Our regional plant-protection service treats small, steep and wet plots by knapsack, which is slow and exposes the crew. We are tendering for a battery-powered crop-spraying multirotor drone, to be carried by van and worked by small crews.

1. Quantity: 100 aircraft a year. Our depots repair them with hand tools and stock screws, seals, motors and plugs as catalogue items.
2. Payload: 10 litres of liquid (10 kg). The filler must take our S60 x 6 canister couplings.
3. Take-off mass with a full tank: 35 kg at most.
4. Hover with a full tank for 0.12 h (about 7 minutes) on 80% of the charge, drawing about 3.5 kW. Our chargers serve twelve-cell, 44.4 V lithium packs. Packs change by hand.
5. Full thrust at least twice the take-off weight.
6. Spray: released across at least 2 m, with no gap over 0.9 m between release points; at least 1.4 L/min in all; shared within 10% when banked 10 degrees. Drop size must be adjustable in flight.
7. Transport: standing on its own feet in 1.4 x 1.4 m of floor, 1.1 m high. One person prepares it without tools, with no hand force above 60 N. Nothing that folds or detaches may come loose in flight.
8. Ground: land at 3 g with a full tank, and stand over 80 mm stubble.
9. Environment: 5 to 40 °C, its own spray mist, farm chemicals, and rinsing with a hand sprayer.
10. One person must be able to make every drive dead at the aircraft, without tools.
11. We expect a light-aircraft or machine-building firm with machining, sheet, tube, welding and printing work in house, and suppliers for composites, castings, mouldings, rubber, coatings and electronics.

---

**What the loads come to**

I aim at 20 kg empty and 30 kg at take-off, but size the main choices at the 35 kg limit. There the weight is 35 x 9.81 = 343 N, so full thrust must reach 686 N. A 3 g landing on four feet puts 35 x 9.81 x 3 / 4 = 257 N on each, or 220 N at 30 kg.

**A wide spray line decides where the rotors go**

Release points over 2 m apart need something rigid to hang from. A separate boom would be one more thing to fold, so the arms carry the spray heads.

Eight 610 mm rotors on a regular ring, 685 mm apart, would stand at 895 mm radius. Heads beneath them would span about 1.8 m, which fails. A bigger ring means eight long arms.

Six rotors of 90 N give 540 N, or 1.6 times the weight limit. Six larger ones need 114 N each. At equal disc loading that means propellers of about 700 mm, longer short arms and a larger folded machine.

I choose six arms and eight rotors. Four short arms carry a rotor at 685 mm radius. Two long side arms carry one at 1,115 mm and another at 548 mm. Those two discs are only 567 mm apart and would overlap, so the inner motor hangs upside down and its propeller turns about 145 mm lower. Heads under both tips and both rear motors span 2.28 m, with gaps of 0.71 and 0.78 m.

Each rotor hovers at 294 / 8 = 37 N, needing about 1 N m at 3,500 rpm. Full thrust is 90 N at 5,500 rpm and 2.4 N m. A 170 rpm/V outrunner gives 0.056 N m/A, so these take 18 A and 43 A against its 30 A continuous and 50 A peak. It drives the propeller directly on its own bearings.

**Folding arms that are longer than the legs**

The arm axes stand 408 mm above ground. A short arm reaches 480 mm beyond its fold, so it can't fold down. If it folded up, thrust would work to open the latch. On a long arm that moment is 90 x (0.865 + 0.298) = 105 N m. A 1 kN latch acting about 60 mm from the pivot holds only 60 N m.

The root folds therefore swing sideways, 100 degrees about a vertical pin. Thrust then loads the pin and the socket faces, and no arm drops when its lever is lifted.

Swung whole, a long arm would need about 1.9 m of floor, so it has a second fold at 655 mm. Its outer part is 505 mm long, too long to hang down, so it folds up. Thrust does work on this latch: 90 x 0.46 = 41 N m against 60 N m, a margin of 1.4.

One latch serves all eight folds. A lever pulls two M4 draw bolts past centre, and disc springs keep 500 N in each as the joint wears. The line of pull ends 1.6 mm past the lever's pivot, so opening needs 1,000 x 1.6 / 50 = 32 N at the link pin's wings, or about 40 N with friction. A sprung bolt catches the lever with the arm straight and again with it folded.

**Tubes, plates and legs**

Carbon tube would save about 0.55 kg of the arm tubes' 1.4 kg. Aluminium meets the mass limit without it, and takes clamps and keyed holes without crushing or splitting.

All arm tubes are 35 mm 6061-T6. The wall is 1.5 mm in the root tubes and the long arms' inner tubes, and 1 mm in the short arms' tubes and the long arms' outer tubes, which carry one rotor each. At the frame's outer clamp a long arm bends its root tube with 118 N m, which gives 118,000 / 1,268 = 93 MPa. A screw or dowel near each tube end enters the wall and sets the rotor upright without a jig.

The centre frame is two 3 mm 7075-T6 plates, 48 mm apart. Panels and leg posts are 0.6 mm lower than the tube clamps, so the through bolts squeeze the tubes alone.

The legs are 22 x 1.5 mm tube, bent 47 degrees outward. At 257 N the foot's 132 mm offset gives 34 N m and 73 MPa.

**From tank to drops**

The tank stands on four braces between the legs, under foam pads. Its inside measures about 10.7 litres by estimate. A funnel and sump let it drain, and the filler spout leans out past the frame. The shape is hollow with two necks, so rotational moulding in HDPE suits 100 a year.

Pressure nozzles tie drop size to flow. Grooved 40 mm discs on small motors separate them: speed sets the drops and the pump sets the flow. At 14,000 rpm the rim runs at 29 m/s, and flinging 0.4 L/min takes about 0.004 N m of the motor's rated 0.02.

Each head has an anti-drip valve with a 1.2 mm orifice, which drops 0.35 bar at 0.4 L/min. A 10 degree bank changes the head by 0.04 bar across the span, about 6% of flow from end to end. A bought diaphragm pump rated 5 L/min and 3.5 bar feeds them.

**Current, leads and hoses**

Two 6 Ah packs in parallel hold 533 Wh. Full thrust draws about 295 A, half through each pack's own 200 A plugs. Red and black plugs differ in size, so they can't be crossed. Spring contacts alone might let a plug shake out in flight, so each has a thumb latch that hooks 0.6 mm under its socket's flange.

A heavy-copper board between the plates feeds the speed controllers, which sit under or beside their motors. With the pack fuses alone, a shorted branch could burn its leads or stop all eight rotors, so each rotor's branch has its own 50 A fuse on the board. Full thrust draws 295 / 8 = 37 A, 74% of that. A short draws on both packs, whose own fuses must each carry 148 A and see only half of it, so the branch's fuse blows before theirs. The packs' built-in protection may still act sooner and cut off all eight rotors. Leads run inside the tubes, with loose turns near the folds to give slack. The inverted motor's leads leave through a slot in the tube's side, on the neutral axis. Hoses stay outside the frame and arms, so a leak doesn't start among the electronics.

**Making 100 a year**

- Plates, panels and lids are laser cut; holes that need threads are tapped in jigs.
- Fold sockets, levers, motor mounts and hub plates are milled. Pins, posts and atomizer bodies are turned.
- Straight tubes are sawn from stock; those with key or bolt holes are drilled in jigs.
- Blades are twisted aerofoils, 800 a year of each hand, so they are injection moulded in PA6-GF30.
- Brace corners join three directions in one piece and are printed in PA12.

**Building and service**

The frame closes around its electronics first. Legs, braces, tank and pump are built as one undercarriage and lifted in from below. Folds and motor mounts are built on the bench and slid onto their tubes. Hoses, battery tray and packs follow, and propellers go on last. A hatch under the tray opens the electronics bay. Each lid comes down with its speed controller on it.

**Check against the brief**

1. Quantity: the processes suit 100 a year, but the hours for 4,600 milled sockets, levers, mounts and hub plates have to be worked out. Repair: met in part. Most joints are screwed, clamped or clipped, but the braces, drop rods and mast are bonded and the power board's fuses and sockets soldered, and must be replaced with what they are joined to. Each such group is stocked as a single spare. Screws, O-rings, shaft seals, motors and plugs are catalogue items, and so is the foam strip round the hatch; the flat gaskets in the tank's caps and the atomizers are cut to our own shapes, so for them this is missed. O-rings must replace these gaskets; the room for their grooves has to be worked out.
2. Payload: 20 + 10 = 30 kg of the 35 allowed, met. Filler thread: 60 mm with 6 mm pitch, but its even 15 degree flanks aren't an S thread's buttress form and must be matched to the couplings. That 10 litres go in is to be tested, since the tank's top stands 11 mm above the spout's and traps some air.
3. Mass: 30 kg estimated against 35; to be weighed.
4. Hover: 533 x 0.8 / 3,500 = 0.122 h. That is only 1.5% over 0.12 h on an estimated power, so it isn't shown. What the overlapping discs cost has to be worked out and the hover tested; if it falls short, the packs must grow. Voltage and hand-changed packs: met.
5. Thrust: 720 / 294 = 2.4 times the weight; to be tested.
6. Spray width 2.28 m against 2 m and largest gap 0.78 m against 0.9 m: met. Flow 1.6 L/min, 6% sharing and drop size: to be tested, since unequal hoses and the valves' spread add to the 6%. Smaller orifices would lessen the effect of bank and hoses.
7. Folded size: about 1.27 x 1.11 m and 0.98 m high against 1.4 x 1.4 m and 1.1 m, met. Levers, straps and plugs need no tools: met. Latch force, about 40 N to open and somewhat more to shut, against 60 N: to be tested. The mid folds' latches hold 60 N m against 41 at full thrust, but depend on spring force; the root folds' pins and faces must still be worked out for 105 N m. The packs are strapped and their plugs latched; that they stay put in flight is to be tested. The filler and sump caps hold only by friction, so here this is missed. Each must get a catch against turning, the filler's leaving the thread free for the couplings; where they sit has to be worked out.
8. Landing: 73 MPa in the legs against a yield of about 240 MPa, so the legs hold; the whole undercarriage is to be drop tested. Lowest fitting is 93 mm above ground against 80 mm: met on firm soil. On wet plots the 22 mm feet may sink further than that allows, so wider soles have to be worked out.
9. Environment: to be tested. The bay is splash-protected, not sealed, and the motors rely on varnish and their bearings' seals. Heat in packs and controllers at 40 °C has to be worked out. Solvents can swell the EPDM seals and polyurethane hoses, so the service must be asked which chemicals it uses.
10. Making dead: met with the rotors at rest, by unlatching and pulling both red plugs; missed while they turn. There is no stop button, and the rear propellers' discs leave just 685 - 610 = 75 mm between them, so turning rotors must first be stopped by radio. Every arm ends under a disc, so a button on the aircraft would draw a hand in among the blades; a hand-held stop for every drive, with its own radio link, must be added instead. How it is kept from tripping in flight has to be worked out.
11. Makers: met. Machining, sheet, tube and printing stay in house; mouldings, rubber, coatings and electronics are bought.

A blown branch fuse stops its rotor in flight. Flight on seven rotors is to be tested, and so is that the fuse safely breaks a short fed by both packs, before their built-in protection cuts them off.

**What comes next**

The model below doesn't yet have the O-rings in place of flat gaskets, the matched filler thread, the caps' catches, wider soles or the hand-held stop.

All of them must be drawn and tested before it is released.

design.py (build123d, millimetres) builds the pieces and their assembly, and ends with product, the parts list, where each made piece names the folder of its shop programs. Its other words: bodies: what moves as one, the first standing still; joins: how the copies of a body hold; joints: a tree, each at 0 in the pose drawn; stops: copies that meet at the end of a range; loops: pins that close a linkage; springs: their two ends; cables: drawn only; order: each copy with the way it comes from, and how far; show: about six seconds of the product at work; carries: the load of its use; yearly: how many are made in a year; spec: the ratings, loads, sizes and flows of such a product; drives: what moves each axis; tools: tool points with their payload; balances: it walks, flies, swims or balances. Part 1 of 4:

FILE: design.py
"""Crop-spraying multirotor: six folding arms, eight rotors, a 10 litre tank and four rotary atomizers."""
import math
from functools import cache

from build123d import *


# ---- Layout: x along the long arms, the filler toward -y
ARM_Z = 408  # arm axes above the feet
ARM_ANGLES = (0, 60, 120, 180, 240, 300)
LONG_ARMS = (0, 180)
SPRAY_ARMS = (0, 180, 240, 300)
SHORT_R, TIP_R, UNDER_R = 685, 1115, 548  # rotor axes from the centre
ROOT_FOLD_R, MID_FOLD_R = 250, 655
TUBE_D, TUBE_WALL, TUBE_PLAY = 35, 1.5, 0.1  # the play lets a tube at its upper limit into a socket
LIGHT_WALL = 1  # the tubes that carry a single rotor
CLEAR = {2.5: 2.9, 3: 3.4, 4: 4.5, 5: 5.5}  # clearance holes, ISO 273 medium
PITCH = {2.5: 0.45, 3: 0.5, 4: 0.7, 5: 0.8, 6: 1}
KEY_D, KEY_HOLE, KEY_EDGE = 4, 4.1, 7  # a screw or dowel in each seat enters the tube's wall, sets the rotor upright and keeps the tube in

# ---- Centre frame
PLATE_T, PLATE_GAP = 3, 48
DECK = PLATE_GAP / 2 + PLATE_T  # outer faces of the plates from the arm axes
FRAME_ARM_FACE, FRAME_SIDE_FACE = 185, 178
HATCH_W, HATCH_L = 140, 180  # opening in the top plate
CLAMP_DRAW = 0.6  # posts and panels are this much lower than the clamps, so that the bolts squeeze the tubes alone
CLAMP_W, CLAMP_T, CLAMP_SLIT, CLAMP_BOLT_Y, CLAMP_CHAMFER = 60, 8, 1, 24, 1
ROOT_CLAMPS_R = (115, 178)
ROOT_TUBE_START = ROOT_CLAMPS_R[0] - KEY_EDGE
LOOM_D, ROOT_BUSH_L = 14, 5  # a bush in each root tube's mouth guards the leads and keeps mist out of the bay
PANEL_T, PANEL_R, PANEL_END, PANEL_POST_END, TAB_W, TAB_X = 2, 172.5, 63, 31, 12, 30
BUTTON_D = 16  # a button behind, a lamp in front
GROMMET_HOLE, GROMMET_BORE, GROMMET_D, GROMMET_BARB = 14, 4, 18, 0.7
FLOOR_GROMMETS = ((-135, 60), (-128, 88))  # pump lead, meter lead
WHIP_AT, WHIP_HOLE, WHIP_L = (-56, -148), 6.5, 120
MAST_AT, MAST_SCREW_X, MAST_LEAD_AT, MAST_LEAD_HOLE = (81, -140), 9, (103, -122), 8
MAST_D, MAST_L, MAST_FOOT_D, MAST_FOOT_H, MAST_FLANGE, MAST_SOCKET, SEAT_D, SEAT_H = 5, 94, 26, 22, 5, 12, 30, 12
GPS_D, GPS_H = 50, 6

# ---- Packs and electronics
TRAY_FACE, TRAY_T, PAD_T, PAD_SIZE = 110, 2, 5, (158, 160)
TRAY_END, LIP_W, LIP_H, LIP_R, LIP_CORNER = 102, 50, 20, 2, 4  # a lip at each end stops the packs
TRAY_SCREWS = [(i * x, j * y) for x, y in ((100, 58), (42, 92)) for i in (-1, 1) for j in (-1, 1)]
TRAY_GAP, TRAY_GASKET_T, TRAY_GASKET_W = 2, 3, 8  # spacers leave the hatch's foam gasket two thirds of its thickness
TRAY_Z = DECK + TRAY_GAP
PACK_SIZE, PACK_X = (80, 212, 43), 40.5
LIP_Y = PACK_SIZE[1] / 2 + 1
STRAP_W, STRAP_T, STRAP_Y, STRAP_LOOP = 20, 1.5, 45, 9
STRAP_HALF, STRAP_H = PACK_X + PACK_SIZE[0] / 2, TRAY_T + PAD_T + PACK_SIZE[2]
PLUG_XS, PLUG_Y, PLUG_HOLE = (-39, -13, 13, 39), -148, 16  # plus and minus of one pack, then of the other
POLES = {"Red": dict(pin=9, nose=13), "Black": dict(pin=8, nose=12)}  # neither plug enters the other colour's socket
SOCKET_DROP, SOCKET_TAIL_D, SOCKET_FLANGE, PLUG_NOSE_L = 14, 7, 3, 14
BOARD_FACE, BOARD_T, BOARD_STAND, BOARD_CORNER = 66, 2.4, 10, 6
BOARD_HOLES = ((43, 25), (-43, 25), (-43, -25), (43, -25))
BOARD_FEEDS, BOARD_HEADER_Y = ((-9, -45), (9, -45)), 54  # plus and minus from the packs; plug for the flight controller
LOW_PORT_Y, SPRAY_PORT_Y = -18, 17  # beside the port in the middle of each edge
MOTOR_PORTS = [(a, 0) for a in ARM_ANGLES] + [(a, LOW_PORT_Y) for a in LONG_ARMS]  # XT60: edge, place along it
SPRAY_PORTS = [(a, SPRAY_PORT_Y) for a in (*SPRAY_ARMS, 120)]  # MR30: four atomizers, then the pump
BOARD_FEED_HOLE, TERMINAL_H, LUG_T, LUG_L, LUG_BARREL, LUG_FAN = 6.5, 8, 1.5, 21, 7, 18  # M6 terminals, each with two ring lugs for 8 AWG
XT60_PINS, MR30_PINS = dict(back=7.65, pitch=7.2, count=2, d=2.7), dict(back=8.05, pitch=3.5, count=3, d=1.9)  # from the edge
FUSE_SIZE, FUSE_R = (11, 6, 5), 49  # one behind the plus pin of each motor port
DAMPER_D, DAMPER_H = 8, 15  # gel, 0.35 N/mm each: the controller's 66 g ring at 23 Hz, well under the rotors' 48 to 117
CONTROLLER_SIZE, CONTROLLER_PLATE_T = (50, 82, 16), 1.5
RADIO_SIZE, RADIO_Y = (46, 30, 10), -138

# ---- Legs and braces
LEG_XY, LEG_ANGLES = 125, (45, 135, 225, 315)
LEG_R = LEG_XY * math.sqrt(2)
LEG_D, LEG_WALL, LEG_BEND, LEG_BEND_R, SHIN = 22, 1.5, 47, 44, 180
LEG_PLAY, CROSS_HOLE = 0.2, 4.3
FOOT_SOLE, FOOT_L, FOOT_ROUND = 6, 16, 5
POST_D, POST_SLEEVE_D, POST_SLEEVE_L, POST_TOP, POST_EAR_R = 28, 26, 26, 8, 17
LEG_TOP, LEG_BOLT_Z = ARM_Z + PLATE_GAP / 2 - POST_TOP, ARM_Z - 40
LEAN = math.radians(LEG_BEND)
LEG_END_Z = FOOT_ROUND + (LEG_D / 2 - FOOT_ROUND) * math.sin(LEAN) + (FOOT_SOLE - FOOT_ROUND) * math.cos(LEAN)
KNEE_Z = LEG_END_Z + SHIN * math.cos(LEAN)
BRACE_Z, ROD_D, ROD_WALL = 218, 16, 1
CORNER_D, CORNER_UP, CORNER_DOWN, CORNER_BOLT, CORNER_COLLAR, CORNER_SPIGOT = 28, 9, 24, 17, 16, 18
BRACE_L = 2 * (LEG_XY - CORNER_COLLAR)

# ---- Tank and pump
TANK_HALF, TANK_CORNER, TANK_SHOULDER, TANK_HEEL, TANK_WALL = 135, 63, 35, 9, 3
TANK_Z0, TANK_Z1 = BRACE_Z + ROD_D / 2, 371
FUNNEL_R, FUNNEL_Z, SUMP_Y, SUMP_D, SUMP_Z = 96, 163, 15, 37, 146
SPOUT_R, SPOUT_Y, SPOUT_TOP, SPOUT_FOOT, SPOUT_SLOPE, SPOUT_ROUND, SPOUT_BLEND = 39, -221, 360, 252, 32, 9, 5
NECK_D, NECK_Z = 56, 382
FILLER_CAP = dict(core=NECK_D, major=60, pitch=6, outer=76, depth=20, floor=4, relief=7)  # canister thread S60 x 6
SUMP_CAP = dict(core=SUMP_D, major=40, pitch=4, outer=48, depth=14, floor=8, relief=5)  # S40 x 4
THREAD_FLANK, THREAD_PLAY, THREAD_TURNS, THREAD_CREST, THREAD_TROUGH = 15, 0.4, 2, 0.3, 0.4  # widths of the neck's crest and the cap's trough, of the pitch
THREAD_CHAMFER = 1.3  # blunts both ends of a cap's thread
CAP_GAP, SUMP_GASKET_T, FILLER_GASKET_T, VENT_D = 1.7, 2, 2.5, 6  # rubber in the sump, foam in the filler, whose vent holds a valve
FLUTES, FLUTE_D, FLUTE_DEPTH, FLUTE_RIM = 12, 8, 1.5, 6  # the caps' grip
OUTLET_D, OUTLET_PITCH = 13.16, 1.337  # G1/4, ISO 228
TANK_PAD_SIZE, TANK_PAD_Y = (120, 20, 15), 62  # squeezed by a third between tank and frame
ELBOW_DROP, ELBOW_REACH, ELBOW_ANGLE = 34, 22, 100
PUMP_X, PUMP_L, PUMP_H, PUMP_SCREWS = -110, 123, 52, ((-11, -42), (11, -42), (-11, 22), (11, 22))
BRACKET_T, BRACKET_R, BRACKET_L, BRACKET_W, BRACKET_Z, BRACKET_BOLT_Y = 2, 2, 110, 44, 202, 35
SLEEVE_D = 6  # the bracket's bolts clamp sleeves, not the thin brace
METER_AT, METER_TILT = (-11, 77.4, 119), 30
TEES = {"right": (175, -98, 236), "left": (-152, -105, 250), "main": (-168, -18, 178)}

# ---- Folds: the faces meet at x = 0, the pivot lies toward -z and the lever toward +z
FOLD_D, FOLD_L, FOLD_COLLAR, FOLD_CORNER, FOLD_SHOULDER = 42, 50, 18, 7, 5
CABLE_WAY, WAY_ROUND = 26, 2
EAR_Y, EAR_UP, EAR_DOWN, EAR_FILLET, EAR_SCREW_Y, EAR_SEAT_Z, EAR_SEAT_D, SLIT = 29, 6, 8, 6.5, 24.5, 4, 8, 1.5
FOLD_SLIT_L, FOLD_SCREW_X, FOLD_KEY_X = 30, 39, FOLD_SHOULDER + KEY_EDGE
PIVOT_Z, PIVOT_D, KNUCKLE_R, KNUCKLE_W, FORK_W, FORK_PLAY, FORK_RELIEF_D = -29.5, 8, 8, FOLD_D, 26, 0.1, 4
LUG_X, LUG_Z, PIN_D, LEVER_LUG_R, LEVER_LUG_W, TRUNNION_LUG_R, TRUNNION_LUG_W = 9, 31, 4, 8, 8, 6, 9
LEVER_W, LEVER_R, LEVER_ARM, OVER_CENTRE, LEVER_FORK, LEVER_BACK = 16, 4.5, 50, 6, 11, 6.5
LEVER_OUTLINE = ((0, LEVER_R), (-13, LEVER_R), (-18, LEVER_BACK), (-49, LEVER_BACK), (-55, 0), (-55, FOLD_D / 2 - LUG_Z), (-26, FOLD_D / 2 - LUG_Z), (-12, -LEVER_R), (0, -LEVER_R))
# Two draw bolts run from the lever's knee through a trunnion. Disc springs under their nuts, squeezed by 0.75, keep the latch at 1 kN as it wears;
# shut, its line of pull lies 1.6 past the lever's pivot. With greased pins it opens at 40 N, shared by the two wings of the link pin
LINK_L = math.hypot(LEVER_ARM + 2 * LUG_X, OVER_CENTRE)
DRAW_D, DRAW_L, DRAW_THREAD, DRAW_EYE_D, DRAW_EYE_W, DRAW_BACKLASH = 4, 80, 22, 9, 5, 0.3
DRAW_Y = (LEVER_W + DRAW_EYE_W) / 2 + 0.1
STACK_D, STACK_BORE, STACK_T, STACK_COUNT, STACK_L = 10, 4.2, 0.6, 4, 2.65
TRUNNION_D, TRUNNION_L, TRUNNION_FLATS, TRUNNION_ROUND_L, TRUNNION_HOLE = 8, 30, 5.5, TRUNNION_LUG_W + 0.6, 4.1
PIN_PLAY, PIN_TIP, WING_D, WING_L = 0.04, 1.5, 8, 12
PIVOT_PIN = dict(d=PIVOT_D, grip=KNUCKLE_W + 0.1, head=12, height=2, groove=6, clip=0.7)  # groove for DIN 6799
LINK_PIN = dict(d=PIN_D, grip=2 * DRAW_Y + DRAW_EYE_W + WING_L + 0.1, head=WING_D, height=WING_L, groove=3.2, clip=0.6)
# The safety catch is a sprung bolt in the lever. It drops into one hole of the lug with the arm straight and into another with it folded
CATCH_D, CATCH_PLAY, CATCH_HOLE, CATCH_FLAT = 5, 0.1, 5.2, 2
CATCH_TIP, CATCH_KNOB, CATCH_TAIL, CATCH_SEAT, CATCH_TRAVEL = 4.5, 26, 30, 46.5, 5.5  # from the lever's pivot
KNOB_NECK_D, KNOB_NECK_H, KNOB_D, KNOB_H = 6, 5, 12, 7.5  # DIN 464 M3
CATCH_SPRING = dict(wire=0.5, outer=4.6, active_coils=12, free_length=22, fitted_length=CATCH_SEAT - CATCH_TAIL)  # 3.6 N, and 7.3 N drawn
RING_BORE, RING_CORD, RING_GROOVE_W, RING_GROOVE_DEPTH = 32, 2, 2.8, 1.6  # the O-ring seals the cable way
FOLD_RANGE = 100  # degrees: the arms swing sideways round the frame, and the long arms' outer halves up
FOLD_SQUEEZE = 0.09

# ---- Motor mounts
BOX_L, BOX_W, BOX_H, BOX_WALL, BOX_ROOF, BOX_CORNER, POCKET_R = 90, 2 * EAR_Y, 40, 2.5, 3, 4, 6.5
MOUNT_SOCKET_L, MOUNT_SLIT_L, MOUNT_SCREWS_X = 55, 36, (-91, -75)
WINDOW_L, WINDOW_H, WINDOW_X, WINDOW_DEPTH, VENT_L, VENT_W, VENT_Z = 50, 16, 6, 1, 42, 3, 3.5
LID_T, LID_SCREW_X, LID_SCREW_Y, LID_BOSS_R = 2.5, 40, 24, 4
DRAIN_L, DRAIN_W, DRAIN_Y = 24, 6, 22.5  # slots in the lid
MOUNT_KEY_X = -BOX_L / 2 - FOLD_SHOULDER - KEY_EDGE
LEAD_X, LEAD_HOLE, LEAD_BORE = -23, 12, 9  # the phase leads drop through a notch in the motor's base
PHASE_D, PHASE_YS, PHASE_PLUG_D, PHASE_PLUG_L, PHASE_PIN_D, PHASE_PIN_L = 3.5, (5.6, 10.4, 15.2), 4.6, 14, 4, 9
ESC_SIZE, ESC_X, ESC_SCREW_X = (56, 36, 12), -13, 14
UNDER_CLAMPS_R, UNDER_PLATE_T, UNDER_ESC_R, GUARD_POST_X, GUARD_T = (415, 498, 582), 3, 456, 34, 1.5
TUBE_EXIT_R, TUBE_EXIT_L, TUBE_EXIT_W, EXIT_LINING = 365, 20, 11, 1.2  # in the tube's side, where thrust doesn't stretch it; passes an XT60
TUBE_LENGTHS = {
    "Root tube": ROOT_FOLD_R - FOLD_SHOULDER - ROOT_TUBE_START,
    "Short arm tube": SHORT_R - BOX_L / 2 - ROOT_FOLD_R - 2 * FOLD_SHOULDER,
    "Inner arm tube": MID_FOLD_R - ROOT_FOLD_R - 2 * FOLD_SHOULDER,
    "Outer arm tube": TIP_R - BOX_L / 2 - MID_FOLD_R - 2 * FOLD_SHOULDER,
}
TIES_R, HOSE_D, SUCTION_D, HOSE_WALL = (325, 430, 540), 6, 8, 1
LONG_TIES = {335: 0, 456: 90, 540: 90, 780: 0, 960: 0}  # place on a long arm: degrees that the hose lies round from its underside
LEG_TIES = {315: (325, 1), 225: (258, -1), 135: (262, 1)}  # leg: height, and the side on which the hose or lead lies
HOSE_GRIP, HOSE_BITE = 8, 0.2  # a push-in fitting's depth, and what its collet squeezes the tube

# ---- Rotors: 6215 outrunner with a folding propeller
MOTOR_D, MOTOR_H, MOTOR_BASE_D, MOTOR_BASE_H, MOTOR_PCD, HUB_PCD = 72, 40, 62, 6, 30, 23
PROP_D, BLADE_PIVOT_R, BLADE_ROOT_W, BLADE_ROOT_T, BLADE_NECK = 610, 30, 28, 4.2, 30
# A steel sleeve, seated in both hub plates, takes each blade's 1.8 kN of centrifugal pull; with its raised eye the root's net section bears 17 MPa
BLADE_EYE_D, BLADE_EYE_H = 17, 9
BLADE_SLEEVE_D, BLADE_SLEEVE_L, BLADE_HOLE, SLEEVE_SEAT = 10, 15, 10.2, 2.2
HUB_T, HUB_D, HUB_W, HUB_BORE, WASHER_T, WASHER_D = 3.5, 30, 22, 10, 1, 18
HUB_H = HUB_T + WASHER_T + BLADE_EYE_H / 2
BLADE_EDGE = 0.9  # land on the leading and the trailing edge
BLADE_ROWS = (  # from the pivot, leading edge, trailing edge, pitch angle, thickness, rise
    (13, 12, -12, 0, 3.6, 0), (27, 13, -16, 1, 4.4, 0), (42, 15, -25, 11, 4.4, 0), (60, 17, -34, 18, 4.4, 0), (85, 18, -36, 17, 4.2, 0.5),
    (115, 17, -32, 14, 3.8, 1.2), (150, 15, -28, 11, 3.3, 2.3), (185, 13, -24, 9.5, 2.9, 3.6), (220, 10, -19, 8, 2.5, 5.2),
    (248, 7, -16, 7.5, 2.1, 6.6), (265, 4, -13, 7, 1.7, 7.4), (PROP_D / 2 - BLADE_PIVOT_R, -1, -9, 7, 1.4, 8))
BLADE_SECTION, BLADE_CAMBER = ((0, 0), (0.06, 0.55), (0.18, 0.92), (0.35, 1), (0.6, 0.75), (0.82, 0.38), (1, 0)), 0.035  # along the chord, of the thickness; of the chord
BLADE_FOLD = (-104, 104)  # until the neck meets the hub
# arm, inverted: sense seen from above (1 anticlockwise), heading of the blades
ROTORS = {(0, False): (-1, -63), (60, False): (1, -25), (120, False): (-1, -91), (180, False): (1, -94), (240, False): (-1, -25),
          (300, False): (1, -82), (0, True): (1, -80), (180, True): (-1, -100)}

# ---- Atomizers, from the arm axis down
DROP_X, HOLDER_D, HOLDER_FLANGE, HOLDER_L, ROD_SOCKET_D, ROD_SOCKET_L, HOLDER_SCREW_Y, ROD_WAY = 24, 34, 5, 28, 21, 20, 13.5, 12  # the way passes the lead's plug
GLUE_GAP = 0.2
HEAD_D, HEAD_JOINT_Z, HEAD_CAP_H, HEAD_CAP_RIM, HEAD_CAP_CONE, HEAD_SEAT_Z = 44, -213, 30, 5, 16, 7
HEAD_HOLE_R, HEAD_SCREW_ANGLES, HEAD_SEAT_D, BARB_SEAT_D = 17, (60, 180, 300), 6, 13  # the barb's seat takes a socket spanner
BARB_SEAT_Z = HEAD_CAP_RIM + 0.5  # low in the cone, so that the seat is flat all round the valve's face seal
ORIFICE_D = 1.2  # in each anti-drip valve: 0.35 bar at 0.4 L/min, so that the four heads share evenly when the craft banks
HEAD_GASKET_T, HEAD_SQUEEZE = 1, 0.15
HOUSING_H, HOUSING_FLOOR, HOUSING_BORE, HOUSING_CHAMFER = 30, 9, 25, 2.5
CHANNEL_D, CHANNEL_Z, FEED_R, FEED_D, SEAL_D, SEAL_T, SHAFT_WAY = 2.5, 5.5, 7, 2, 8, 2, 4
SPIN_MOTOR_D, SPIN_MOTOR_H, SPIN_SCREW_Y, SPIN_SCREW_SINK, SPIN_SHAFT_D, SPIN_SHAFT_L, SPIN_FLAT = 24.4, 20, 8, 4.5, 3, 20, 0.4
SPIN_WASHER_D, SPIN_WASHER_T, SPIN_SINK_D = 6, 0.5, 6.5  # nylon washers seal the motor's screws
DISC_D, DISC_H, DISC_RIM, DISC_HUB_D, DISC_HUB_H, DISC_GAP = 40, 11, 2, 12, 5, 1
WELL_R0, WELL_R1, WELL_DEPTH, GROOVES, GROOVE_W, GROOVE_DEPTH = 4, 10, 1.5, 24, 1.5, 1
ROD_TOP_Z = -BOX_H / 2 - LID_T - HOLDER_L + ROD_SOCKET_L
DROP_ROD_L = ROD_TOP_Z - (HEAD_JOINT_Z + HEAD_CAP_H - ROD_SOCKET_L)

X, Y, Z = Vector(1, 0, 0), Vector(0, 1, 0), Vector(0, 0, 1)
BASE = (Align.CENTER, Align.CENTER, Align.MIN)
HUNG = (Align.CENTER, Align.CENTER, Align.MAX)


def polar(r, angle, across=0):
    """The point r along the heading angle and across to its left."""
    c, s = math.cos(math.radians(angle)), math.sin(math.radians(angle))
    return r * c - across * s, r * s + across * c


def rod(at, along, d, length, mode=Mode.ADD):
    add(Solid.make_cylinder(d / 2, length, Plane(at, z_dir=along)), mode=mode)


def drill(at, along, d, depth):
    rod(at, along, d, depth, Mode.SUBTRACT)


def tap(at, along, d, depth):
    """A blind thread, its core drilled five pitches further."""
    drill(at, along, d, depth)
    drill(at, along, d - PITCH[d], depth + 5 * PITCH[d])


def half_section(points):
    """The face of (radius, z) points that a round piece is revolved from."""
    return Face(Wire.make_polygon([(r, 0, z) for r, z in points]))


CLAMP_BOLTS = [polar(r, a, y) for a in ARM_ANGLES for r in ROOT_CLAMPS_R for y in (-CLAMP_BOLT_Y, CLAMP_BOLT_Y)]
LEGS = [polar(LEG_R, a) for a in LEG_ANGLES]
PANEL_SHIFT = (PANEL_END - PANEL_POST_END) / 2
PANELS = {30: -PANEL_SHIFT, 90: 0, 150: PANEL_SHIFT, 210: -PANEL_SHIFT, 270: 0, 330: PANEL_SHIFT}  # heading: shift away from the leg
MOTOR_HOLES = [polar(MOTOR_PCD / 2, a) for a in (45, 135, 225, 315)]
HUB_HOLES = [polar(HUB_PCD / 2, a) for a in (45, 135, 225, 315)]
LID_SCREWS = [(i * LID_SCREW_X, j * LID_SCREW_Y) for i in (-1, 1) for j in (-1, 1)]
HEAD_SCREWS = [polar(HEAD_HOLE_R, a) for a in HEAD_SCREW_ANGLES]


# ================================================================ centre frame
def frame_sketch():
    """What both plates share: outline, leg ears, clamp holes, slots for the panels."""
    with BuildSketch() as plate:
        RegularPolygon(FRAME_SIDE_FACE, 6, major_radius=False)
        RegularPolygon(FRAME_ARM_FACE, 6, major_radius=False, rotation=30, mode=Mode.INTERSECT)
        with Locations(*LEGS):
            Circle(POST_EAR_R)
        with Locations(*CLAMP_BOLTS):
            Circle(CLEAR[4] / 2, mode=Mode.SUBTRACT)
        for angle, shift in PANELS.items():
            with Locations(*[polar(PANEL_R + PANEL_T / 2, angle, shift + x) for x in (-TAB_X, TAB_X)]):
                Rectangle(PANEL_T + 0.25, TAB_W + 0.25, rotation=angle, mode=Mode.SUBTRACT)
    return plate.sketch


@cache
def make_bottom_plate():
    with BuildPart() as plate:
        extrude(frame_sketch(), PLATE_T)
        for points, d in ((LEGS, POST_SLEEVE_D + 0.25), (BOARD_HOLES, CLEAR[3]), (FLOOR_GROMMETS, GROMMET_HOLE), ([WHIP_AT], WHIP_HOLE)):
            with Locations(*points):
                Hole(d / 2)
    return plate.part


@cache
def make_top_plate():
    mast_screws = [(MAST_AT[0] + x, MAST_AT[1]) for x in (-MAST_SCREW_X, MAST_SCREW_X)]
    with BuildPart() as plate:
        extrude(frame_sketch(), PLATE_T)
        for points, d in ((LEGS, CLEAR[5]), (TRAY_SCREWS, 3), ([(x, PLUG_Y) for x in PLUG_XS], PLUG_HOLE + 0.3), (mast_screws, CLEAR[3]), ([MAST_LEAD_AT], MAST_LEAD_HOLE)):
            with Locations(*points):
                Hole(d / 2)
        with BuildSketch():
            SlotOverall(HATCH_L, HATCH_W, rotation=90)
        extrude(amount=PLATE_T, mode=Mode.SUBTRACT)
    return plate.part


def panel(length, hole=0):
    with BuildPart() as side:
        with BuildSketch():
            Rectangle(length, PLATE_GAP - CLAMP_DRAW)
            with Locations((-TAB_X, 0), (TAB_X, 0)):
                Rectangle(TAB_W, 2 * DECK - CLAMP_DRAW)
            if hole:
                Circle(hole / 2, mode=Mode.SUBTRACT)
        extrude(amount=PANEL_T)
    return side.part


@cache
def make_end_panel():
    return panel(2 * PANEL_END, BUTTON_D)


@cache
def make_side_panel():
    return panel(PANEL_END + PANEL_POST_END)


def clamp_sketch():
    with BuildSketch() as half:
        with Locations((0, CLAMP_SLIT / 2)):
            Rectangle(CLAMP_W, (PLATE_GAP - CLAMP_SLIT) / 2, align=(Align.CENTER, Align.MIN))
        chamfer(half.vertices(), CLAMP_CHAMFER)
        Circle(TUBE_D / 2, mode=Mode.SUBTRACT)
    return half.sketch


@cache
def make_tube_clamp():
    """Half of a split clamp, the tube along z; the slit between two halves lets the bolts squeeze it."""
    with BuildPart() as clamp:
        extrude(clamp_sketch(), CLAMP_T / 2, both=True)
        for x in (-CLAMP_BOLT_Y, CLAMP_BOLT_Y):
            drill((x, 0, 0), Y, CLEAR[4], PLATE_GAP)
        drill((0, 0, 0), Y, KEY_D - 0.02, PLATE_GAP)
    return clamp.part


def tray_sketch():
    with BuildSketch() as tray:
        RegularPolygon(TRAY_FACE, 6, major_radius=False, rotation=30)
        Rectangle(4 * TRAY_FACE, 2 * TRAY_END, mode=Mode.INTERSECT)
        fillet(tray.vertices(), 8)
        Rectangle(LIP_W, 2 * (LIP_Y - LIP_R))
        with Locations(*TRAY_SCREWS):
            Circle(CLEAR[3] / 2, mode=Mode.SUBTRACT)
        for x in (STRAP_HALF, STRAP_HALF + STRAP_LOOP):
            with GridLocations(2 * x + STRAP_T, 2 * STRAP_Y, 2, 2):
                SlotCenterToCenter(STRAP_W, 2 * STRAP_T, rotation=90, mode=Mode.SUBTRACT)
    return tray.sketch


@cache
def make_battery_tray():
    """Carries the packs and shuts the hatch; the straps' slots lie outside its gasket."""
    start = LIP_Y - LIP_R
    with BuildPart() as tray:
        extrude(tray_sketch(), TRAY_T)
        with BuildSketch(Plane.YZ):
            with Locations((start, TRAY_T + LIP_R)):
                Circle(LIP_R + TRAY_T)
                Circle(LIP_R, mode=Mode.SUBTRACT)
                Rectangle(LIP_H, LIP_H, align=(Align.MIN, Align.MAX), mode=Mode.INTERSECT)
            with Locations((LIP_Y, TRAY_T + LIP_R)):
                Rectangle(TRAY_T, LIP_H - TRAY_T - LIP_R, align=(Align.MIN, Align.MIN))
            mirror(about=Plane.YZ)
        extrude(amount=LIP_W / 2, both=True)
        fillet(tray.edges().group_by(Axis.Z)[-1].filter_by(Axis.Y), LIP_CORNER)
    return tray.part


@cache
def make_tray_gasket():
    """Bought strip, laid round the hatch with its ends butted."""
    with BuildPart() as gasket:
        with BuildSketch():
            SlotOverall(HATCH_L + 2 * TRAY_GASKET_W, HATCH_W + 2 * TRAY_GASKET_W, rotation=90)
            SlotOverall(HATCH_L, HATCH_W, rotation=90, mode=Mode.SUBTRACT)
        extrude(amount=TRAY_GASKET_T)
    return gasket.part


def pad(length, width, thickness):
    with BuildPart() as foam:
        with BuildSketch():
            RectangleRounded(length, width, 4)
        extrude(amount=thickness)
    return foam.part


@cache
def make_battery_pad():
    return pad(*PAD_SIZE, PAD_T)


@cache
def make_tank_pad():
    return pad(*TANK_PAD_SIZE)


@cache
def make_power_board():
    with BuildPart() as board:
        with BuildSketch() as outline:
            RegularPolygon(BOARD_FACE, 6, major_radius=False, rotation=30)
            chamfer(outline.vertices(), BOARD_CORNER)
            with Locations(*BOARD_HOLES):
                Circle(1.6, mode=Mode.SUBTRACT)
            with Locations(*BOARD_FEEDS):
                Circle(BOARD_FEED_HOLE / 2, mode=Mode.SUBTRACT)
            for ports, pins in ((MOTOR_PORTS, XT60_PINS), (SPRAY_PORTS, MR30_PINS)):
                with Locations(*[Location(polar(BOARD_FACE - pins["back"], angle, across), angle) for angle, across in ports]):
                    with GridLocations(0, pins["pitch"], 1, pins["count"]):
                        Circle(pins["d"] / 2, mode=Mode.SUBTRACT)
        extrude(amount=BOARD_T)
    return board.part


@cache
def make_controller_plate():
    """Shorter than the controller, so that it stays off the feed terminals when it sways on the dampers."""
    with BuildPart() as plate:
        with BuildSketch() as outline:
            Rectangle(2 * BOARD_HOLES[0][0] + 12, 2 * BOARD_HOLES[0][1] + 12)
            fillet(outline.vertices(), 3)
            with Locations(*BOARD_HOLES):
                Circle(CLEAR[3] / 2, mode=Mode.SUBTRACT)
        extrude(amount=CONTROLLER_PLATE_T)
    return plate.part


MAST_FOOT_PROFILE = ((MAST_FOOT_D / 2, 0), (MAST_FOOT_D / 2, MAST_FLANGE - 0.5), (MAST_FOOT_D / 2 - 0.5, MAST_FLANGE), (6, MAST_FLANGE), (4.5, MAST_FOOT_H))
SEAT_PROFILE = ((4.5, 0), (5.5, SEAT_H - 6), (SEAT_D / 2, SEAT_H - 1.5), (SEAT_D / 2, SEAT_H))
SEAT_SOCKET = 8


@cache
def make_mast_foot():
    with BuildPart() as foot:
        revolve(half_section([(0, 0), *MAST_FOOT_PROFILE, (0, MAST_FOOT_H)]), Axis.Z)
        drill((0, 0, MAST_FOOT_H), -Z, MAST_D + GLUE_GAP, MAST_SOCKET)
        for x in (-MAST_SCREW_X, MAST_SCREW_X):
            drill((x, 0, 0), Z, 3, MAST_FLANGE)
    return foot.part


@cache
def make_mast():
    with BuildPart() as mast:
        Cylinder(MAST_D / 2, MAST_L, align=BASE)
    return mast.part


@cache
def make_antenna_seat():
    with BuildPart() as seat:
        revolve(half_section([(0, 0), *SEAT_PROFILE, (0, SEAT_H)]), Axis.Z)
        drill((0, 0, 0), Z, MAST_D + GLUE_GAP, SEAT_SOCKET)
    return seat.part


# ================================================================ legs
POST_PROFILE = ((POST_SLEEVE_D / 2 - 0.8, -POST_SLEEVE_L), (POST_SLEEVE_D / 2, 0.8 - POST_SLEEVE_L), (POST_SLEEVE_D / 2, CLAMP_DRAW), (POST_D / 2, CLAMP_DRAW), (POST_D / 2, PLATE_GAP - 0.5), (POST_D / 2 - 0.5, PLATE_GAP))
POST_BORE = (((LEG_D + LEG_PLAY) / 2 + 0.5, -POST_SLEEVE_L), ((LEG_D + LEG_PLAY) / 2, 0.5 - POST_SLEEVE_L), ((LEG_D + LEG_PLAY) / 2, PLATE_GAP - POST_TOP))
POST_BOLT_Z = LEG_BOLT_Z - ARM_Z + PLATE_GAP / 2


@cache
def make_leg_post():
    """Screwed to the top plate and guided in the bottom one, at z = 0; takes the leg from below."""
    with BuildPart() as post:
        revolve(half_section([*POST_PROFILE, (0, PLATE_GAP), (0, PLATE_GAP - POST_TOP), *POST_BORE[::-1]]), Axis.Z)
        drill((0, 0, PLATE_GAP), -Z, 5, POST_TOP)
        drill((0, -POST_D, POST_BOLT_Z), Y, CROSS_HOLE, 2 * POST_D)
    return post.part


LEG_HOLES_Z = (LEG_BOLT_Z, BRACE_Z - CORNER_BOLT)


@cache
def make_leg():
    with BuildPart() as leg:
        with BuildLine(Plane.XZ) as path:
            FilletPolyline((0, LEG_TOP), (0, KNEE_Z), (SHIN * math.sin(LEAN), LEG_END_Z), radius=LEG_BEND_R)
        with BuildSketch(Plane.XY.offset(LEG_TOP)):
            Circle(LEG_D / 2)
            Circle(LEG_D / 2 - LEG_WALL, mode=Mode.SUBTRACT)
        sweep(path=path.line)
        for z in LEG_HOLES_Z:
            drill((0, -LEG_D, z), Y, CROSS_HOLE, 2 * LEG_D)
    return leg.part


@cache
def make_brace_corner():
    """A sleeve on the leg; its two spigots are bonded into the braces."""
    with BuildPart() as corner:
        rod((0, 0, -CORNER_DOWN), Z, CORNER_D, CORNER_DOWN + CORNER_UP)
        chamfer(corner.edges().filter_by(GeomType.CIRCLE), 1.5)
        rod((0, -CORNER_D / 2 - 0.5, -CORNER_BOLT), Y, 9, CORNER_D + 1)
        for angle in (135, 225):
            way = (*polar(1, angle), 0)
            rod((0, 0, 0), way, ROD_D - 0.4, CORNER_COLLAR)
            rod((0, 0, 0), way, ROD_D - 2 * ROD_WALL - 0.5, CORNER_COLLAR + CORNER_SPIGOT)
        drill((0, 0, -CORNER_DOWN), Z, LEG_D + 0.5, CORNER_DOWN + CORNER_UP)
        drill((0, -CORNER_D, -CORNER_BOLT), Y, CLEAR[4], 2 * CORNER_D)
    return corner.part


def tube(d, wall, length, holes=()):
    """Along x from 0; holes: (start, direction, diameter, depth)."""
    with BuildPart() as piece:
        with BuildSketch(Plane.YZ):
            Circle(d / 2)
            Circle(d / 2 - wall, mode=Mode.SUBTRACT)
        extrude(amount=length)
        for hole in holes:
            drill(*hole)
    return piece.part


BRACE_HOLES = [((BRACE_L / 2 + x, -ROD_D / 2, 0), (0, 1, 0), SLEEVE_D + 0.1, ROD_D) for x in (-BRACKET_BOLT_Y, BRACKET_BOLT_Y)]
EXIT_X = TUBE_EXIT_R - ROOT_FOLD_R - FOLD_SHOULDER


def key_hole(x, side):
    return tuple(X * x + side * TUBE_D / 2), tuple(-side), KEY_HOLE, 2 * TUBE_WALL


def key_holes(name, inner, outer):
    """One near each end of an arm tube, on the sides given."""
    return [key_hole(KEY_EDGE, inner), key_hole(TUBE_LENGTHS[name] - KEY_EDGE, outer)]


KEY_HOLES = {"Root tube": key_holes("Root tube", -Z, Z), "Short arm tube": key_holes("Short arm tube", Z, -Y), "Outer arm tube": key_holes("Outer arm tube", Y, -Y),
             "Inner arm tube": [*key_holes("Inner arm tube", Z, Y), key_hole(UNDER_CLAMPS_R[-1] - ROOT_FOLD_R - FOLD_SHOULDER, Z)]}


@cache
def make_brace():
    return tube(ROD_D, ROD_WALL, BRACE_L)


@cache
def make_pump_brace():
    return tube(ROD_D, ROD_WALL, BRACE_L, BRACE_HOLES)


@cache
def make_drop_rod():
    return tube(ROD_D, ROD_WALL, DROP_ROD_L)


@cache
def make_root_tube():
    return tube(TUBE_D, TUBE_WALL, TUBE_LENGTHS["Root tube"], KEY_HOLES["Root tube"])


@cache
def make_short_arm_tube():
    return tube(TUBE_D, LIGHT_WALL, TUBE_LENGTHS["Short arm tube"], KEY_HOLES["Short arm tube"])


@cache
def make_inner_arm_tube():
    with BuildPart() as piece:
        add(tube(TUBE_D, TUBE_WALL, TUBE_LENGTHS["Inner arm tube"], KEY_HOLES["Inner arm tube"]))
        with BuildSketch(Plane.XZ):
            with Locations((EXIT_X, 0)):
                SlotOverall(TUBE_EXIT_L, TUBE_EXIT_W)
        extrude(amount=TUBE_D, mode=Mode.SUBTRACT)
    return piece.part


@cache
def make_outer_arm_tube():
    return tube(TUBE_D, LIGHT_WALL, TUBE_LENGTHS["Outer arm tube"], KEY_HOLES["Outer arm tube"])


# ================================================================ tank
@cache
def tank_body(inset, past=0):
    """The tank's skin moved in by inset, its necks running on by past."""
    slope = math.radians(SPOUT_SLOPE)
    bowl_z = (TANK_Z0 + FUNNEL_Z + (FUNNEL_R**2 - SUMP_D**2 / 4) / (TANK_Z0 - FUNNEL_Z)) / 2  # the funnel is part of a sphere
    bowl_r = math.hypot(FUNNEL_R, bowl_z - TANK_Z0)
    with BuildPart() as spout:
        with BuildSketch(Plane.XY.offset(TANK_Z0 - 40)):
            with Locations((0, SPOUT_Y / 2)):
                SlotCenterToCenter(-SPOUT_Y, 2 * (SPOUT_R - inset), rotation=90)
        extrude(amount=SPOUT_TOP - inset - TANK_Z0 + 40)
        split(bisect_by=Plane((0, -TANK_HALF, SPOUT_FOOT), z_dir=(0, math.sin(slope), math.cos(slope))).offset(inset))
        split(bisect_by=Plane.XZ.offset(TANK_HALF - 24))
        fillet([e for e in spout.edges() if e.center().Y < 23 - TANK_HALF and e.bounding_box().size.Y > 1], SPOUT_ROUND - inset)
    with BuildPart() as body:
        with BuildSketch(Plane.XY.offset(TANK_Z0 + inset)):
            RectangleRounded(2 * (TANK_HALF - inset), 2 * (TANK_HALF - inset), TANK_CORNER - inset)
        extrude(amount=TANK_Z1 - TANK_Z0 - 2 * inset)
        fillet(body.edges().group_by(Axis.Z)[-1], TANK_SHOULDER - inset)
        fillet(body.edges().group_by(Axis.Z)[0], TANK_HEEL - inset)
        with BuildSketch(Plane.XZ.offset(-SUMP_Y)):
            with Locations((0, bowl_z)):
                Circle(bowl_r - inset)
            Rectangle(bowl_r, TANK_Z0 + 6, align=(Align.MIN, Align.MIN), mode=Mode.INTERSECT)
            with Locations((0, SUMP_Z - past)):
                Rectangle(SUMP_D / 2 - inset, TANK_Z0 - SUMP_Z, align=(Align.MIN, Align.MIN))
        revolve(axis=Axis((0, SUMP_Y, 0), Z))
        add(spout.part)
        fillet([e for e in body.edges().filter_by(Axis.Z) if math.dist((abs(e.center().X), e.center().Y), (SPOUT_R - inset, inset - TANK_HALF)) < 0.01], SPOUT_BLEND + inset)
        rod((0, SPOUT_Y, SPOUT_TOP - 10), Z, NECK_D - 2 * inset, NECK_Z + past - SPOUT_TOP + 10)
        if inset:  # the melt rounds the neck's foot inside
            with Locations((0, SPOUT_Y, SPOUT_TOP - inset)):
                Cone(NECK_D / 2 - 0.4 * inset, NECK_D / 2 - inset, 0.6 * inset, align=BASE)
    return body.part


SUMP_AT, FILLER_AT = Pos(0, SUMP_Y, SUMP_Z - CAP_GAP), Pos(0, SPOUT_Y, NECK_Z + CAP_GAP) * Rot(180, 0, 0)  # the caps' seats
FLANK = math.tan(math.radians(THREAD_FLANK))


def thread_turns(inner, outer, crest, pitch, z, count):
    """Turns of a right-handed trapezoidal rib, its middle at z where it starts on +x."""
    root = crest + 2 * (outer - inner) * FLANK
    section = half_section([(inner, -root / 2), (outer, -crest / 2), (outer, crest / 2), (inner, root / 2)])
    turn = Solid.sweep(section, Wire([Edge.make_helix(pitch, pitch, outer)]), is_frenet=True)
    return [Pos(0, 0, z + k * pitch) * turn for k in range(count)]


def trough_z(pitch):
    """Where a cap's trough passes +x: screwed home, its flank bears on the neck's rib."""
    return CAP_GAP + pitch / 2 - (THREAD_TROUGH - THREAD_CREST) * pitch / 2 - THREAD_PLAY * FLANK + 0.03


def tank_skin(past=0):
    """With the neck threads, which start and end on the mould's parting."""
    with BuildPart() as skin:
        add(tank_body(0, past))
        for at, cap in ((FILLER_AT, FILLER_CAP), (SUMP_AT, SUMP_CAP)):
            pitch = cap["pitch"]
            for turn in thread_turns(cap["core"] / 2 - 0.5, cap["major"] / 2, THREAD_CREST * pitch, pitch, CAP_GAP + 0.75 * pitch, THREAD_TURNS):
                add(at * Rot(0, 0, 90) * turn)
    return skin.part


@cache
def make_tank():
    with BuildPart() as tank:
        add(tank_skin())
        add(tank_body(TANK_WALL, 1), mode=Mode.SUBTRACT)
    return tank.part


def cap_profiles(core, major, pitch, outer, depth, floor, relief):
    """Outside and bore of a screw cap: the gasket's seat at z = 0, the mouth above."""
    r, bore, free = outer / 2, core / 2 + THREAD_PLAY, major / 2 + THREAD_PLAY + 0.2
    return ([(r - 2, -floor), (r, 2 - floor), (r, depth - 0.5), (r - 0.5, depth)],
            [(free, depth), (bore, depth - THREAD_CHAMFER), (bore, relief + THREAD_CHAMFER), (free, relief), (free, 0)])


def screw_cap(sizes, port):
    outside, bore = cap_profiles(**sizes)
    with BuildPart() as cap:
        revolve(half_section([(0, -sizes["floor"]), *outside, *bore, (0, 0)]), Axis.Z)
        pitch = sizes["pitch"]
        for turn in thread_turns(bore[1][0] - 0.5, sizes["major"] / 2 + THREAD_PLAY, THREAD_TROUGH * pitch, pitch, trough_z(pitch), math.ceil(sizes["depth"] / pitch)):
            add(turn, mode=Mode.SUBTRACT)
        drill((0, 0, 0), -Z, port, sizes["floor"])
        with BuildSketch(Plane.XY.offset(sizes["depth"] - FLUTE_RIM)):
            with PolarLocations((sizes["outer"] + FLUTE_D) / 2 - FLUTE_DEPTH, FLUTES):
                Circle(FLUTE_D / 2)
        extrude(amount=-sizes["depth"] - sizes["floor"], mode=Mode.SUBTRACT)
    return cap.part


@cache
def make_filler_cap():
    return screw_cap(FILLER_CAP, VENT_D)


@cache
def make_sump_cap():
    return screw_cap(SUMP_CAP, OUTLET_D)


def ring(outer, bore, thickness):
    with BuildPart() as flat:
        Cylinder(outer / 2, thickness, align=BASE)
        Hole(bore / 2)
    return flat.part


@cache
def make_filler_gasket():
    return ring(FILLER_CAP["major"] + 2.5, FILLER_CAP["major"] - 12, FILLER_GASKET_T)  # springs in behind the thread


@cache
def make_sump_gasket():
    return ring(SUMP_CAP["major"], SUMP_CAP["major"] - 12, SUMP_GASKET_T)


BRACKET_X = -LEG_XY - ROD_D / 2 - BRACKET_T  # outer face of the upright flange
BRACKET_H = TANK_Z0 - BRACKET_Z
BRACKET_HOLES = [(PUMP_X - BRACKET_X + x, y) for x, y in PUMP_SCREWS]


@cache
def make_pump_bracket():
    with BuildPart() as bracket:
        with BuildSketch(Plane.XZ) as angle:
            Polygon((0, 0), (BRACKET_W, 0), (BRACKET_W, BRACKET_T), (BRACKET_T, BRACKET_T), (BRACKET_T, BRACKET_H), (0, BRACKET_H), align=None)
            fillet(angle.vertices().sort_by_distance((0, 0, 0))[0], BRACKET_R + BRACKET_T)
            fillet(angle.vertices().sort_by_distance((BRACKET_T, BRACKET_T, 0))[0], BRACKET_R)
        extrude(amount=BRACKET_L / 2, both=True)
        for x, y in BRACKET_HOLES:
            drill((x, y, 0), Z, CLEAR[3], BRACKET_T)
        for y in (-BRACKET_BOLT_Y, BRACKET_BOLT_Y):
            drill((0, y, BRACE_Z - BRACKET_Z), X, CLEAR[4], BRACKET_T)
    return bracket.part


# ================================================================ folds and mounts
def barrel_sketch(d):
    """Section of a tube socket with its two clamp ears."""
    with BuildSketch() as barrel:
        Circle(d / 2)
        with Locations((0, (EAR_UP - EAR_DOWN) / 2)):
            Rectangle(2 * EAR_Y, EAR_UP + EAR_DOWN)
        fillet([v for v in barrel.vertices() if abs(v.X) < EAR_Y - 1 and abs(v.Y) > 1], EAR_FILLET)
        chamfer([v for v in barrel.vertices() if abs(v.X) > EAR_Y - 0.01], 0.8)
    return barrel.sketch


def tube_seat(mouth, way, depth, slit, screws):
    """Cuts a socket's bore, lead-in, cable way, slit and clamp screws; way points from its mouth inward."""
    drill((mouth, 0, 0), way * X, TUBE_D + TUBE_PLAY, depth)
    add(Solid.make_cone(TUBE_D / 2 + 0.5, TUBE_D / 2, 0.5, Plane((mouth, 0, 0), z_dir=way * X)), mode=Mode.SUBTRACT)
    drill((mouth, 0, 0), way * X, CABLE_WAY, depth + FOLD_SHOULDER + BOX_WALL + 4)
    with Locations((mouth, 0, 0)):
        Box(2 * slit, 3 * EAR_Y, SLIT, mode=Mode.SUBTRACT)
    for x in screws:
        for y in (-EAR_SCREW_Y, EAR_SCREW_Y):
            drill((x, y, EAR_SEAT_Z), Z, EAR_SEAT_D, FOLD_D)
            drill((x, y, 0), Z, CLEAR[4], FOLD_D)
            drill((x, y, 0), -Z, 4, FOLD_D)


def lever_swing(fold):
    """How far the lever has turned when the arm is folded by that angle."""
    x, z = polar(LUG_X, -fold, LUG_Z - PIVOT_Z)
    dx, dz, arm = x + LUG_X, z + PIVOT_Z - LUG_Z, math.hypot(LEVER_ARM, OVER_CENTRE)
    reach = math.hypot(dx, dz)
    return round(180 + math.degrees(math.atan2(OVER_CENTRE, LEVER_ARM) - math.atan2(dz, dx) - math.acos((arm**2 + reach**2 - LINK_L**2) / (2 * arm * reach))), 1)


LEVER_THROW = lever_swing(FOLD_RANGE)
FORK_FLOOR = round(KNUCKLE_R * math.tan(math.radians(FOLD_RANGE / 2)), 1)  # stops the tongue of the folded arm
CATCH_WAYS = [Vector(x, 0, z) for x, z in (polar(1, 180), polar(1, 180 - LEVER_THROW))]  # from the lever's pivot: shut, thrown
CATCH_FLOOR = CATCH_TIP - 0.3
SOCKET_SIZES = {-1: (KNUCKLE_W, LEVER_LUG_W, LEVER_LUG_R), 1: (FORK_W - 2 * FORK_PLAY, TRUNNION_LUG_W, TRUNNION_LUG_R)}


def collar_sketch():
    """Square on the pivot's side, where the faces bear the thrust of an arm that folds sideways."""
    with BuildSketch() as collar:
        Rectangle(FOLD_D, FOLD_D)
        fillet(collar.vertices().group_by(Axis.Y)[-1], FOLD_CORNER)
    return collar.sketch


def fold_socket(side):
    """side -1: the inner socket, with the fork and the lever's lug; 1: the outer one, with the tongue and the trunnion's lug."""
    knuckle, lug, lug_r = SOCKET_SIZES[side]
    with BuildPart() as socket:
        extrude(Plane.YZ * collar_sketch(), FOLD_COLLAR, dir=side * X)
        extrude(Plane.YZ.offset(side * FOLD_COLLAR) * barrel_sketch(FOLD_D), FOLD_L - FOLD_COLLAR, dir=side * X)
        with BuildSketch(Plane.XZ):
            with Locations((0, PIVOT_Z)):
                Circle(KNUCKLE_R)
            with Locations((side * FOLD_COLLAR / 2, PIVOT_Z - KNUCKLE_R)):
                Rectangle(FOLD_COLLAR, -FOLD_D / 2 - PIVOT_Z + KNUCKLE_R, align=(Align.CENTER, Align.MIN))
        extrude(amount=knuckle / 2, both=True)
        with BuildSketch(Plane.XZ):
            with Locations((side * LUG_X, LUG_Z)):
                Circle(lug_r)
                Rectangle(2 * lug_r, LUG_Z - FOLD_D / 2, align=(Align.CENTER, Align.MAX))
        extrude(amount=lug / 2, both=True)
        tube_seat(side * FOLD_L, -side, FOLD_L - FOLD_SHOULDER, FOLD_SLIT_L, [side * FOLD_SCREW_X])
        fillet([e for e in socket.edges().filter_by(GeomType.CIRCLE) if abs(e.radius - CABLE_WAY / 2) < 0.01 and abs(e.arc_center.X) < 0.01], WAY_ROUND)
        drill((side * FOLD_KEY_X, 0, 0), -Y, KEY_D, FOLD_D)
        drill((0, -KNUCKLE_W, PIVOT_Z), Y, PIVOT_D, 2 * KNUCKLE_W)
        drill((side * LUG_X, -LEVER_W, LUG_Z), Y, PIN_D - 0.02 if side < 0 else TRUNNION_D, 2 * LEVER_W)
        if side < 0:
            for way in CATCH_WAYS:
                drill(Vector(-LUG_X, 0, LUG_Z) + way * CATCH_FLOOR, way, CATCH_HOLE, lug_r)
            with BuildSketch(Plane.XY.offset(-FOLD_D / 2)):
                Rectangle(2 * FORK_FLOOR, FORK_W)
                with Locations(*[(-FORK_FLOOR, j * (FORK_W - FORK_RELIEF_D) / 2) for j in (-1, 1)]):
                    Circle(FORK_RELIEF_D / 2)
            extrude(amount=-FOLD_D, mode=Mode.SUBTRACT)
            with BuildSketch(Plane.YZ):
                Circle((RING_BORE + RING_CORD + RING_GROOVE_W) / 2)
                Circle((RING_BORE + RING_CORD - RING_GROOVE_W) / 2, mode=Mode.SUBTRACT)
            extrude(amount=-RING_GROOVE_DEPTH, mode=Mode.SUBTRACT)
    return socket.part


@cache
def make_inner_socket():
    return fold_socket(-1)


@cache
def make_outer_socket():
    return fold_socket(1)


def lever_sketch():
    with BuildSketch() as lever:
        Polygon(*LEVER_OUTLINE, align=None)
        fillet([v for v in lever.vertices() if v.X < -1], 4.5)
        Circle(LEVER_R)
    return lever.sketch


KNOB_SLOT_W, KNOB_SLOT_FLOOR = KNOB_NECK_D + 0.1, CATCH_FLAT - 0.4


@cache
def make_fold_lever():
    """Turns about z; shut, it lies on the inner socket with the draw bolts past centre. The catch slides along its x."""
    with BuildPart() as lever:
        extrude(lever_sketch(), LEVER_W / 2, both=True)
        Box(2 * LEVER_FORK, 2 * LEVER_W, LEVER_LUG_W + 0.2, mode=Mode.SUBTRACT)
        drill((0, 0, -LEVER_W), Z, PIN_D + 0.05, 2 * LEVER_W)
        drill((-LEVER_ARM, -OVER_CENTRE, -LEVER_W), Z, PIN_D, 2 * LEVER_W)
        drill((0, 0, 0), -X, CATCH_D, CATCH_SEAT)
        with BuildSketch(Plane.XZ.offset(-KNOB_SLOT_FLOOR)):
            with Locations((-CATCH_KNOB - CATCH_TRAVEL / 2, 0)):
                SlotCenterToCenter(CATCH_TRAVEL, KNOB_SLOT_W)
        extrude(amount=-LEVER_BACK, mode=Mode.SUBTRACT)
    return lever.part


CATCH_R, CATCH_L, CATCH_KNOB_Z = (CATCH_D - CATCH_PLAY) / 2, CATCH_TAIL - CATCH_TIP, CATCH_TAIL - CATCH_KNOB
CATCH_PROFILE = ((CATCH_R, 0), (CATCH_R, CATCH_L - 0.4), (CATCH_R - 0.4, CATCH_L))

@cache
def make_catch_bolt():
    """Along z, its tail at 0; the knob is screwed down on its flat."""
    with BuildPart() as bolt:
        revolve(half_section([(0, 0), *CATCH_PROFILE, (0, CATCH_L)]), Axis.Z)
        with Locations((CATCH_FLAT, 0, 0)):
            Box(CATCH_D, CATCH_D, 2 * CATCH_KNOB_Z, align=(Align.MIN, Align.CENTER, Align.MIN), mode=Mode.SUBTRACT)
        drill((-CATCH_D, 0, CATCH_KNOB_Z), X, 3, 2 * CATCH_D)
    return bolt.part


@cache
def make_catch_spring():
    return ring(CATCH_SPRING["outer"], CATCH_SPRING["outer"] - 2 * CATCH_SPRING["wire"], CATCH_SPRING["fitted_length"])


TRUNNION_R = (TRUNNION_D - PIN_PLAY) / 2
TRUNNION_PROFILE = ((TRUNNION_R, -TRUNNION_L / 2), (TRUNNION_R, TRUNNION_L / 2 - 0.4), (TRUNNION_R - 0.4, TRUNNION_L / 2))


@cache
def make_trunnion():
    """Turns about z in the outer socket's lug; the draw bolts pass along x, their nuts on its flats."""
    with BuildPart() as trunnion:
        revolve(half_section([(0, -TRUNNION_L / 2), *TRUNNION_PROFILE, (0, TRUNNION_L / 2)]), Axis.Z)
        with BuildSketch(Plane.XZ):
            with GridLocations(TRUNNION_FLATS + TRUNNION_D, TRUNNION_ROUND_L + TRUNNION_L, 2, 2):
                Rectangle(TRUNNION_D, TRUNNION_L)
        extrude(amount=TRUNNION_D, both=True, mode=Mode.SUBTRACT)
        for z in (-DRAW_Y, DRAW_Y):
            drill((-TRUNNION_D, 0, z), X, TRUNNION_HOLE, 2 * TRUNNION_D)
    return trunnion.part


def pin_profile(d, grip, head, height, groove, clip):
    """A headed pin along z, the head below z = 0."""
    r, end = (d - PIN_PLAY) / 2, grip + clip + 0.05
    return [(head / 2, -height), (head / 2, 0), (r, 0), (r, grip), (groove / 2, grip), (groove / 2, end), (r, end), (r, end + PIN_TIP - 0.4), (r - 0.4, end + PIN_TIP)]


def headed_pin(sizes):
    profile = pin_profile(**sizes)
    with BuildPart() as pin:
        revolve(half_section([(0, profile[0][1]), *profile, (0, profile[-1][1])]), Axis.Z)
    return pin.part


@cache
def make_pivot_pin():
    return headed_pin(PIVOT_PIN)


@cache
def make_link_pin():
    return headed_pin(LINK_PIN)


def box_sketch():
    with BuildSketch() as box:
        Rectangle(BOX_L, BOX_W)
        chamfer(box.vertices().group_by(Axis.X)[-1], BOX_CORNER / 2)
    return box.sketch


def pocket_sketch():
    with BuildSketch() as pocket:
        Rectangle(BOX_L - 2 * BOX_WALL, BOX_W - 2 * BOX_WALL)
        with Locations(*[(x * 1.1, y * 1.1) for x, y in LID_SCREWS]):
            RectangleRounded(2 * LID_BOSS_R + 0.2 * LID_SCREW_X, 2 * LID_BOSS_R + 0.2 * LID_SCREW_Y, LID_BOSS_R, mode=Mode.SUBTRACT)
        offset(amount=-POCKET_R)
        offset(amount=POCKET_R)
    return pocket.sketch


MOUNT_MOUTH = -BOX_L / 2 - MOUNT_SOCKET_L


@cache
def make_motor_mount():
    """A box for the speed controller, open below, with the motor on its roof and a tube socket inboard."""
    with BuildPart() as mount:
        extrude(box_sketch(), BOX_H / 2, both=True)
        extrude(Plane.YZ.offset(MOUNT_MOUTH) * barrel_sketch(BOX_H), MOUNT_SOCKET_L)
        extrude(Plane.XY.offset(-BOX_H / 2) * pocket_sketch(), BOX_H - BOX_ROOF, dir=Z, mode=Mode.SUBTRACT)
        tube_seat(MOUNT_MOUTH, 1, MOUNT_SOCKET_L - FOLD_SHOULDER, MOUNT_SLIT_L, MOUNT_SCREWS_X)
        for side in (-1, 1):
            wall = Plane((WINDOW_X, side * BOX_W / 2, 0), x_dir=X, z_dir=side * Y)
            with BuildSketch(wall):
                RectangleRounded(WINDOW_L, WINDOW_H, 3.5)
            extrude(amount=-WINDOW_DEPTH, mode=Mode.SUBTRACT)
            with BuildSketch(wall):
                with Locations((0, -VENT_Z), (0, VENT_Z)):
                    SlotOverall(VENT_L, VENT_W)
            extrude(amount=-BOX_WALL - 1, mode=Mode.SUBTRACT)
        for x, y in MOTOR_HOLES:
            drill((x, y, BOX_H / 2), -Z, CLEAR[4], BOX_ROOF)
        drill((LEAD_X, 0, BOX_H / 2), -Z, LEAD_HOLE, BOX_ROOF)
        drill((MOUNT_KEY_X, 0, 0), -Y, KEY_D, BOX_W)
        for x, y in LID_SCREWS:
            tap((x, y, -BOX_H / 2), Z, 3, 8)
    return mount.part


@cache
def make_mount_lid():
    """A slot on each side of the speed controller drains the box."""
    with BuildPart() as lid:
        extrude(box_sketch(), LID_T)
        screws = [*LID_SCREWS, (ESC_X - ESC_SCREW_X, 0), (ESC_X + ESC_SCREW_X, 0), (DROP_X, -HOLDER_SCREW_Y), (DROP_X, HOLDER_SCREW_Y)]
        for points, d in ((screws, CLEAR[3]), ([(DROP_X, 0)], ROD_WAY)):
            with Locations(*points):
                Hole(d / 2)
        with BuildSketch():
            with Locations((ESC_X, -DRAIN_Y), (ESC_X, DRAIN_Y)):
                SlotOverall(DRAIN_L, DRAIN_W)
        extrude(amount=LID_T, mode=Mode.SUBTRACT)
    return lid.part


@cache
def make_under_plate():
    """Hangs under a long arm with the inverted motor at its origin."""
    clamps = [r - UNDER_R for r in UNDER_CLAMPS_R]
    esc = UNDER_ESC_R - UNDER_R
    with BuildPart() as plate:
        with BuildSketch():
            with Locations(((clamps[0] + clamps[-1]) / 2, 0)):
                RectangleRounded(clamps[-1] - clamps[0] + 12, CLAMP_W + 2, 5)
            with Locations(*[(esc, j * (CLAMP_W / 2 + 1)) for j in (-1, 1)]):
                SlotOverall(66, 24, mode=Mode.SUBTRACT)
        extrude(amount=UNDER_PLATE_T)
        bolts = [(x, j * CLAMP_BOLT_Y) for x in clamps for j in (-1, 1)]
        small = [(esc + j * x, 0) for x in (ESC_SCREW_X, GUARD_POST_X) for j in (-1, 1)]
        for points, d in ((bolts + MOTOR_HOLES, CLEAR[4]), (small, CLEAR[3])):
            with Locations(*points):
                Hole(d / 2)
    return plate.part


@cache
def make_controller_guard():
    with BuildPart() as guard:
        with BuildSketch():
            RectangleRounded(2 * GUARD_POST_X + 10, ESC_SIZE[1] + 4, 6)
            with Locations((-GUARD_POST_X, 0), (GUARD_POST_X, 0)):
                Circle(CLEAR[3] / 2, mode=Mode.SUBTRACT)
            with GridLocations(0, 10, 1, 3):
                SlotOverall(44, 4, mode=Mode.SUBTRACT)
        extrude(amount=GUARD_T)
    return guard.part
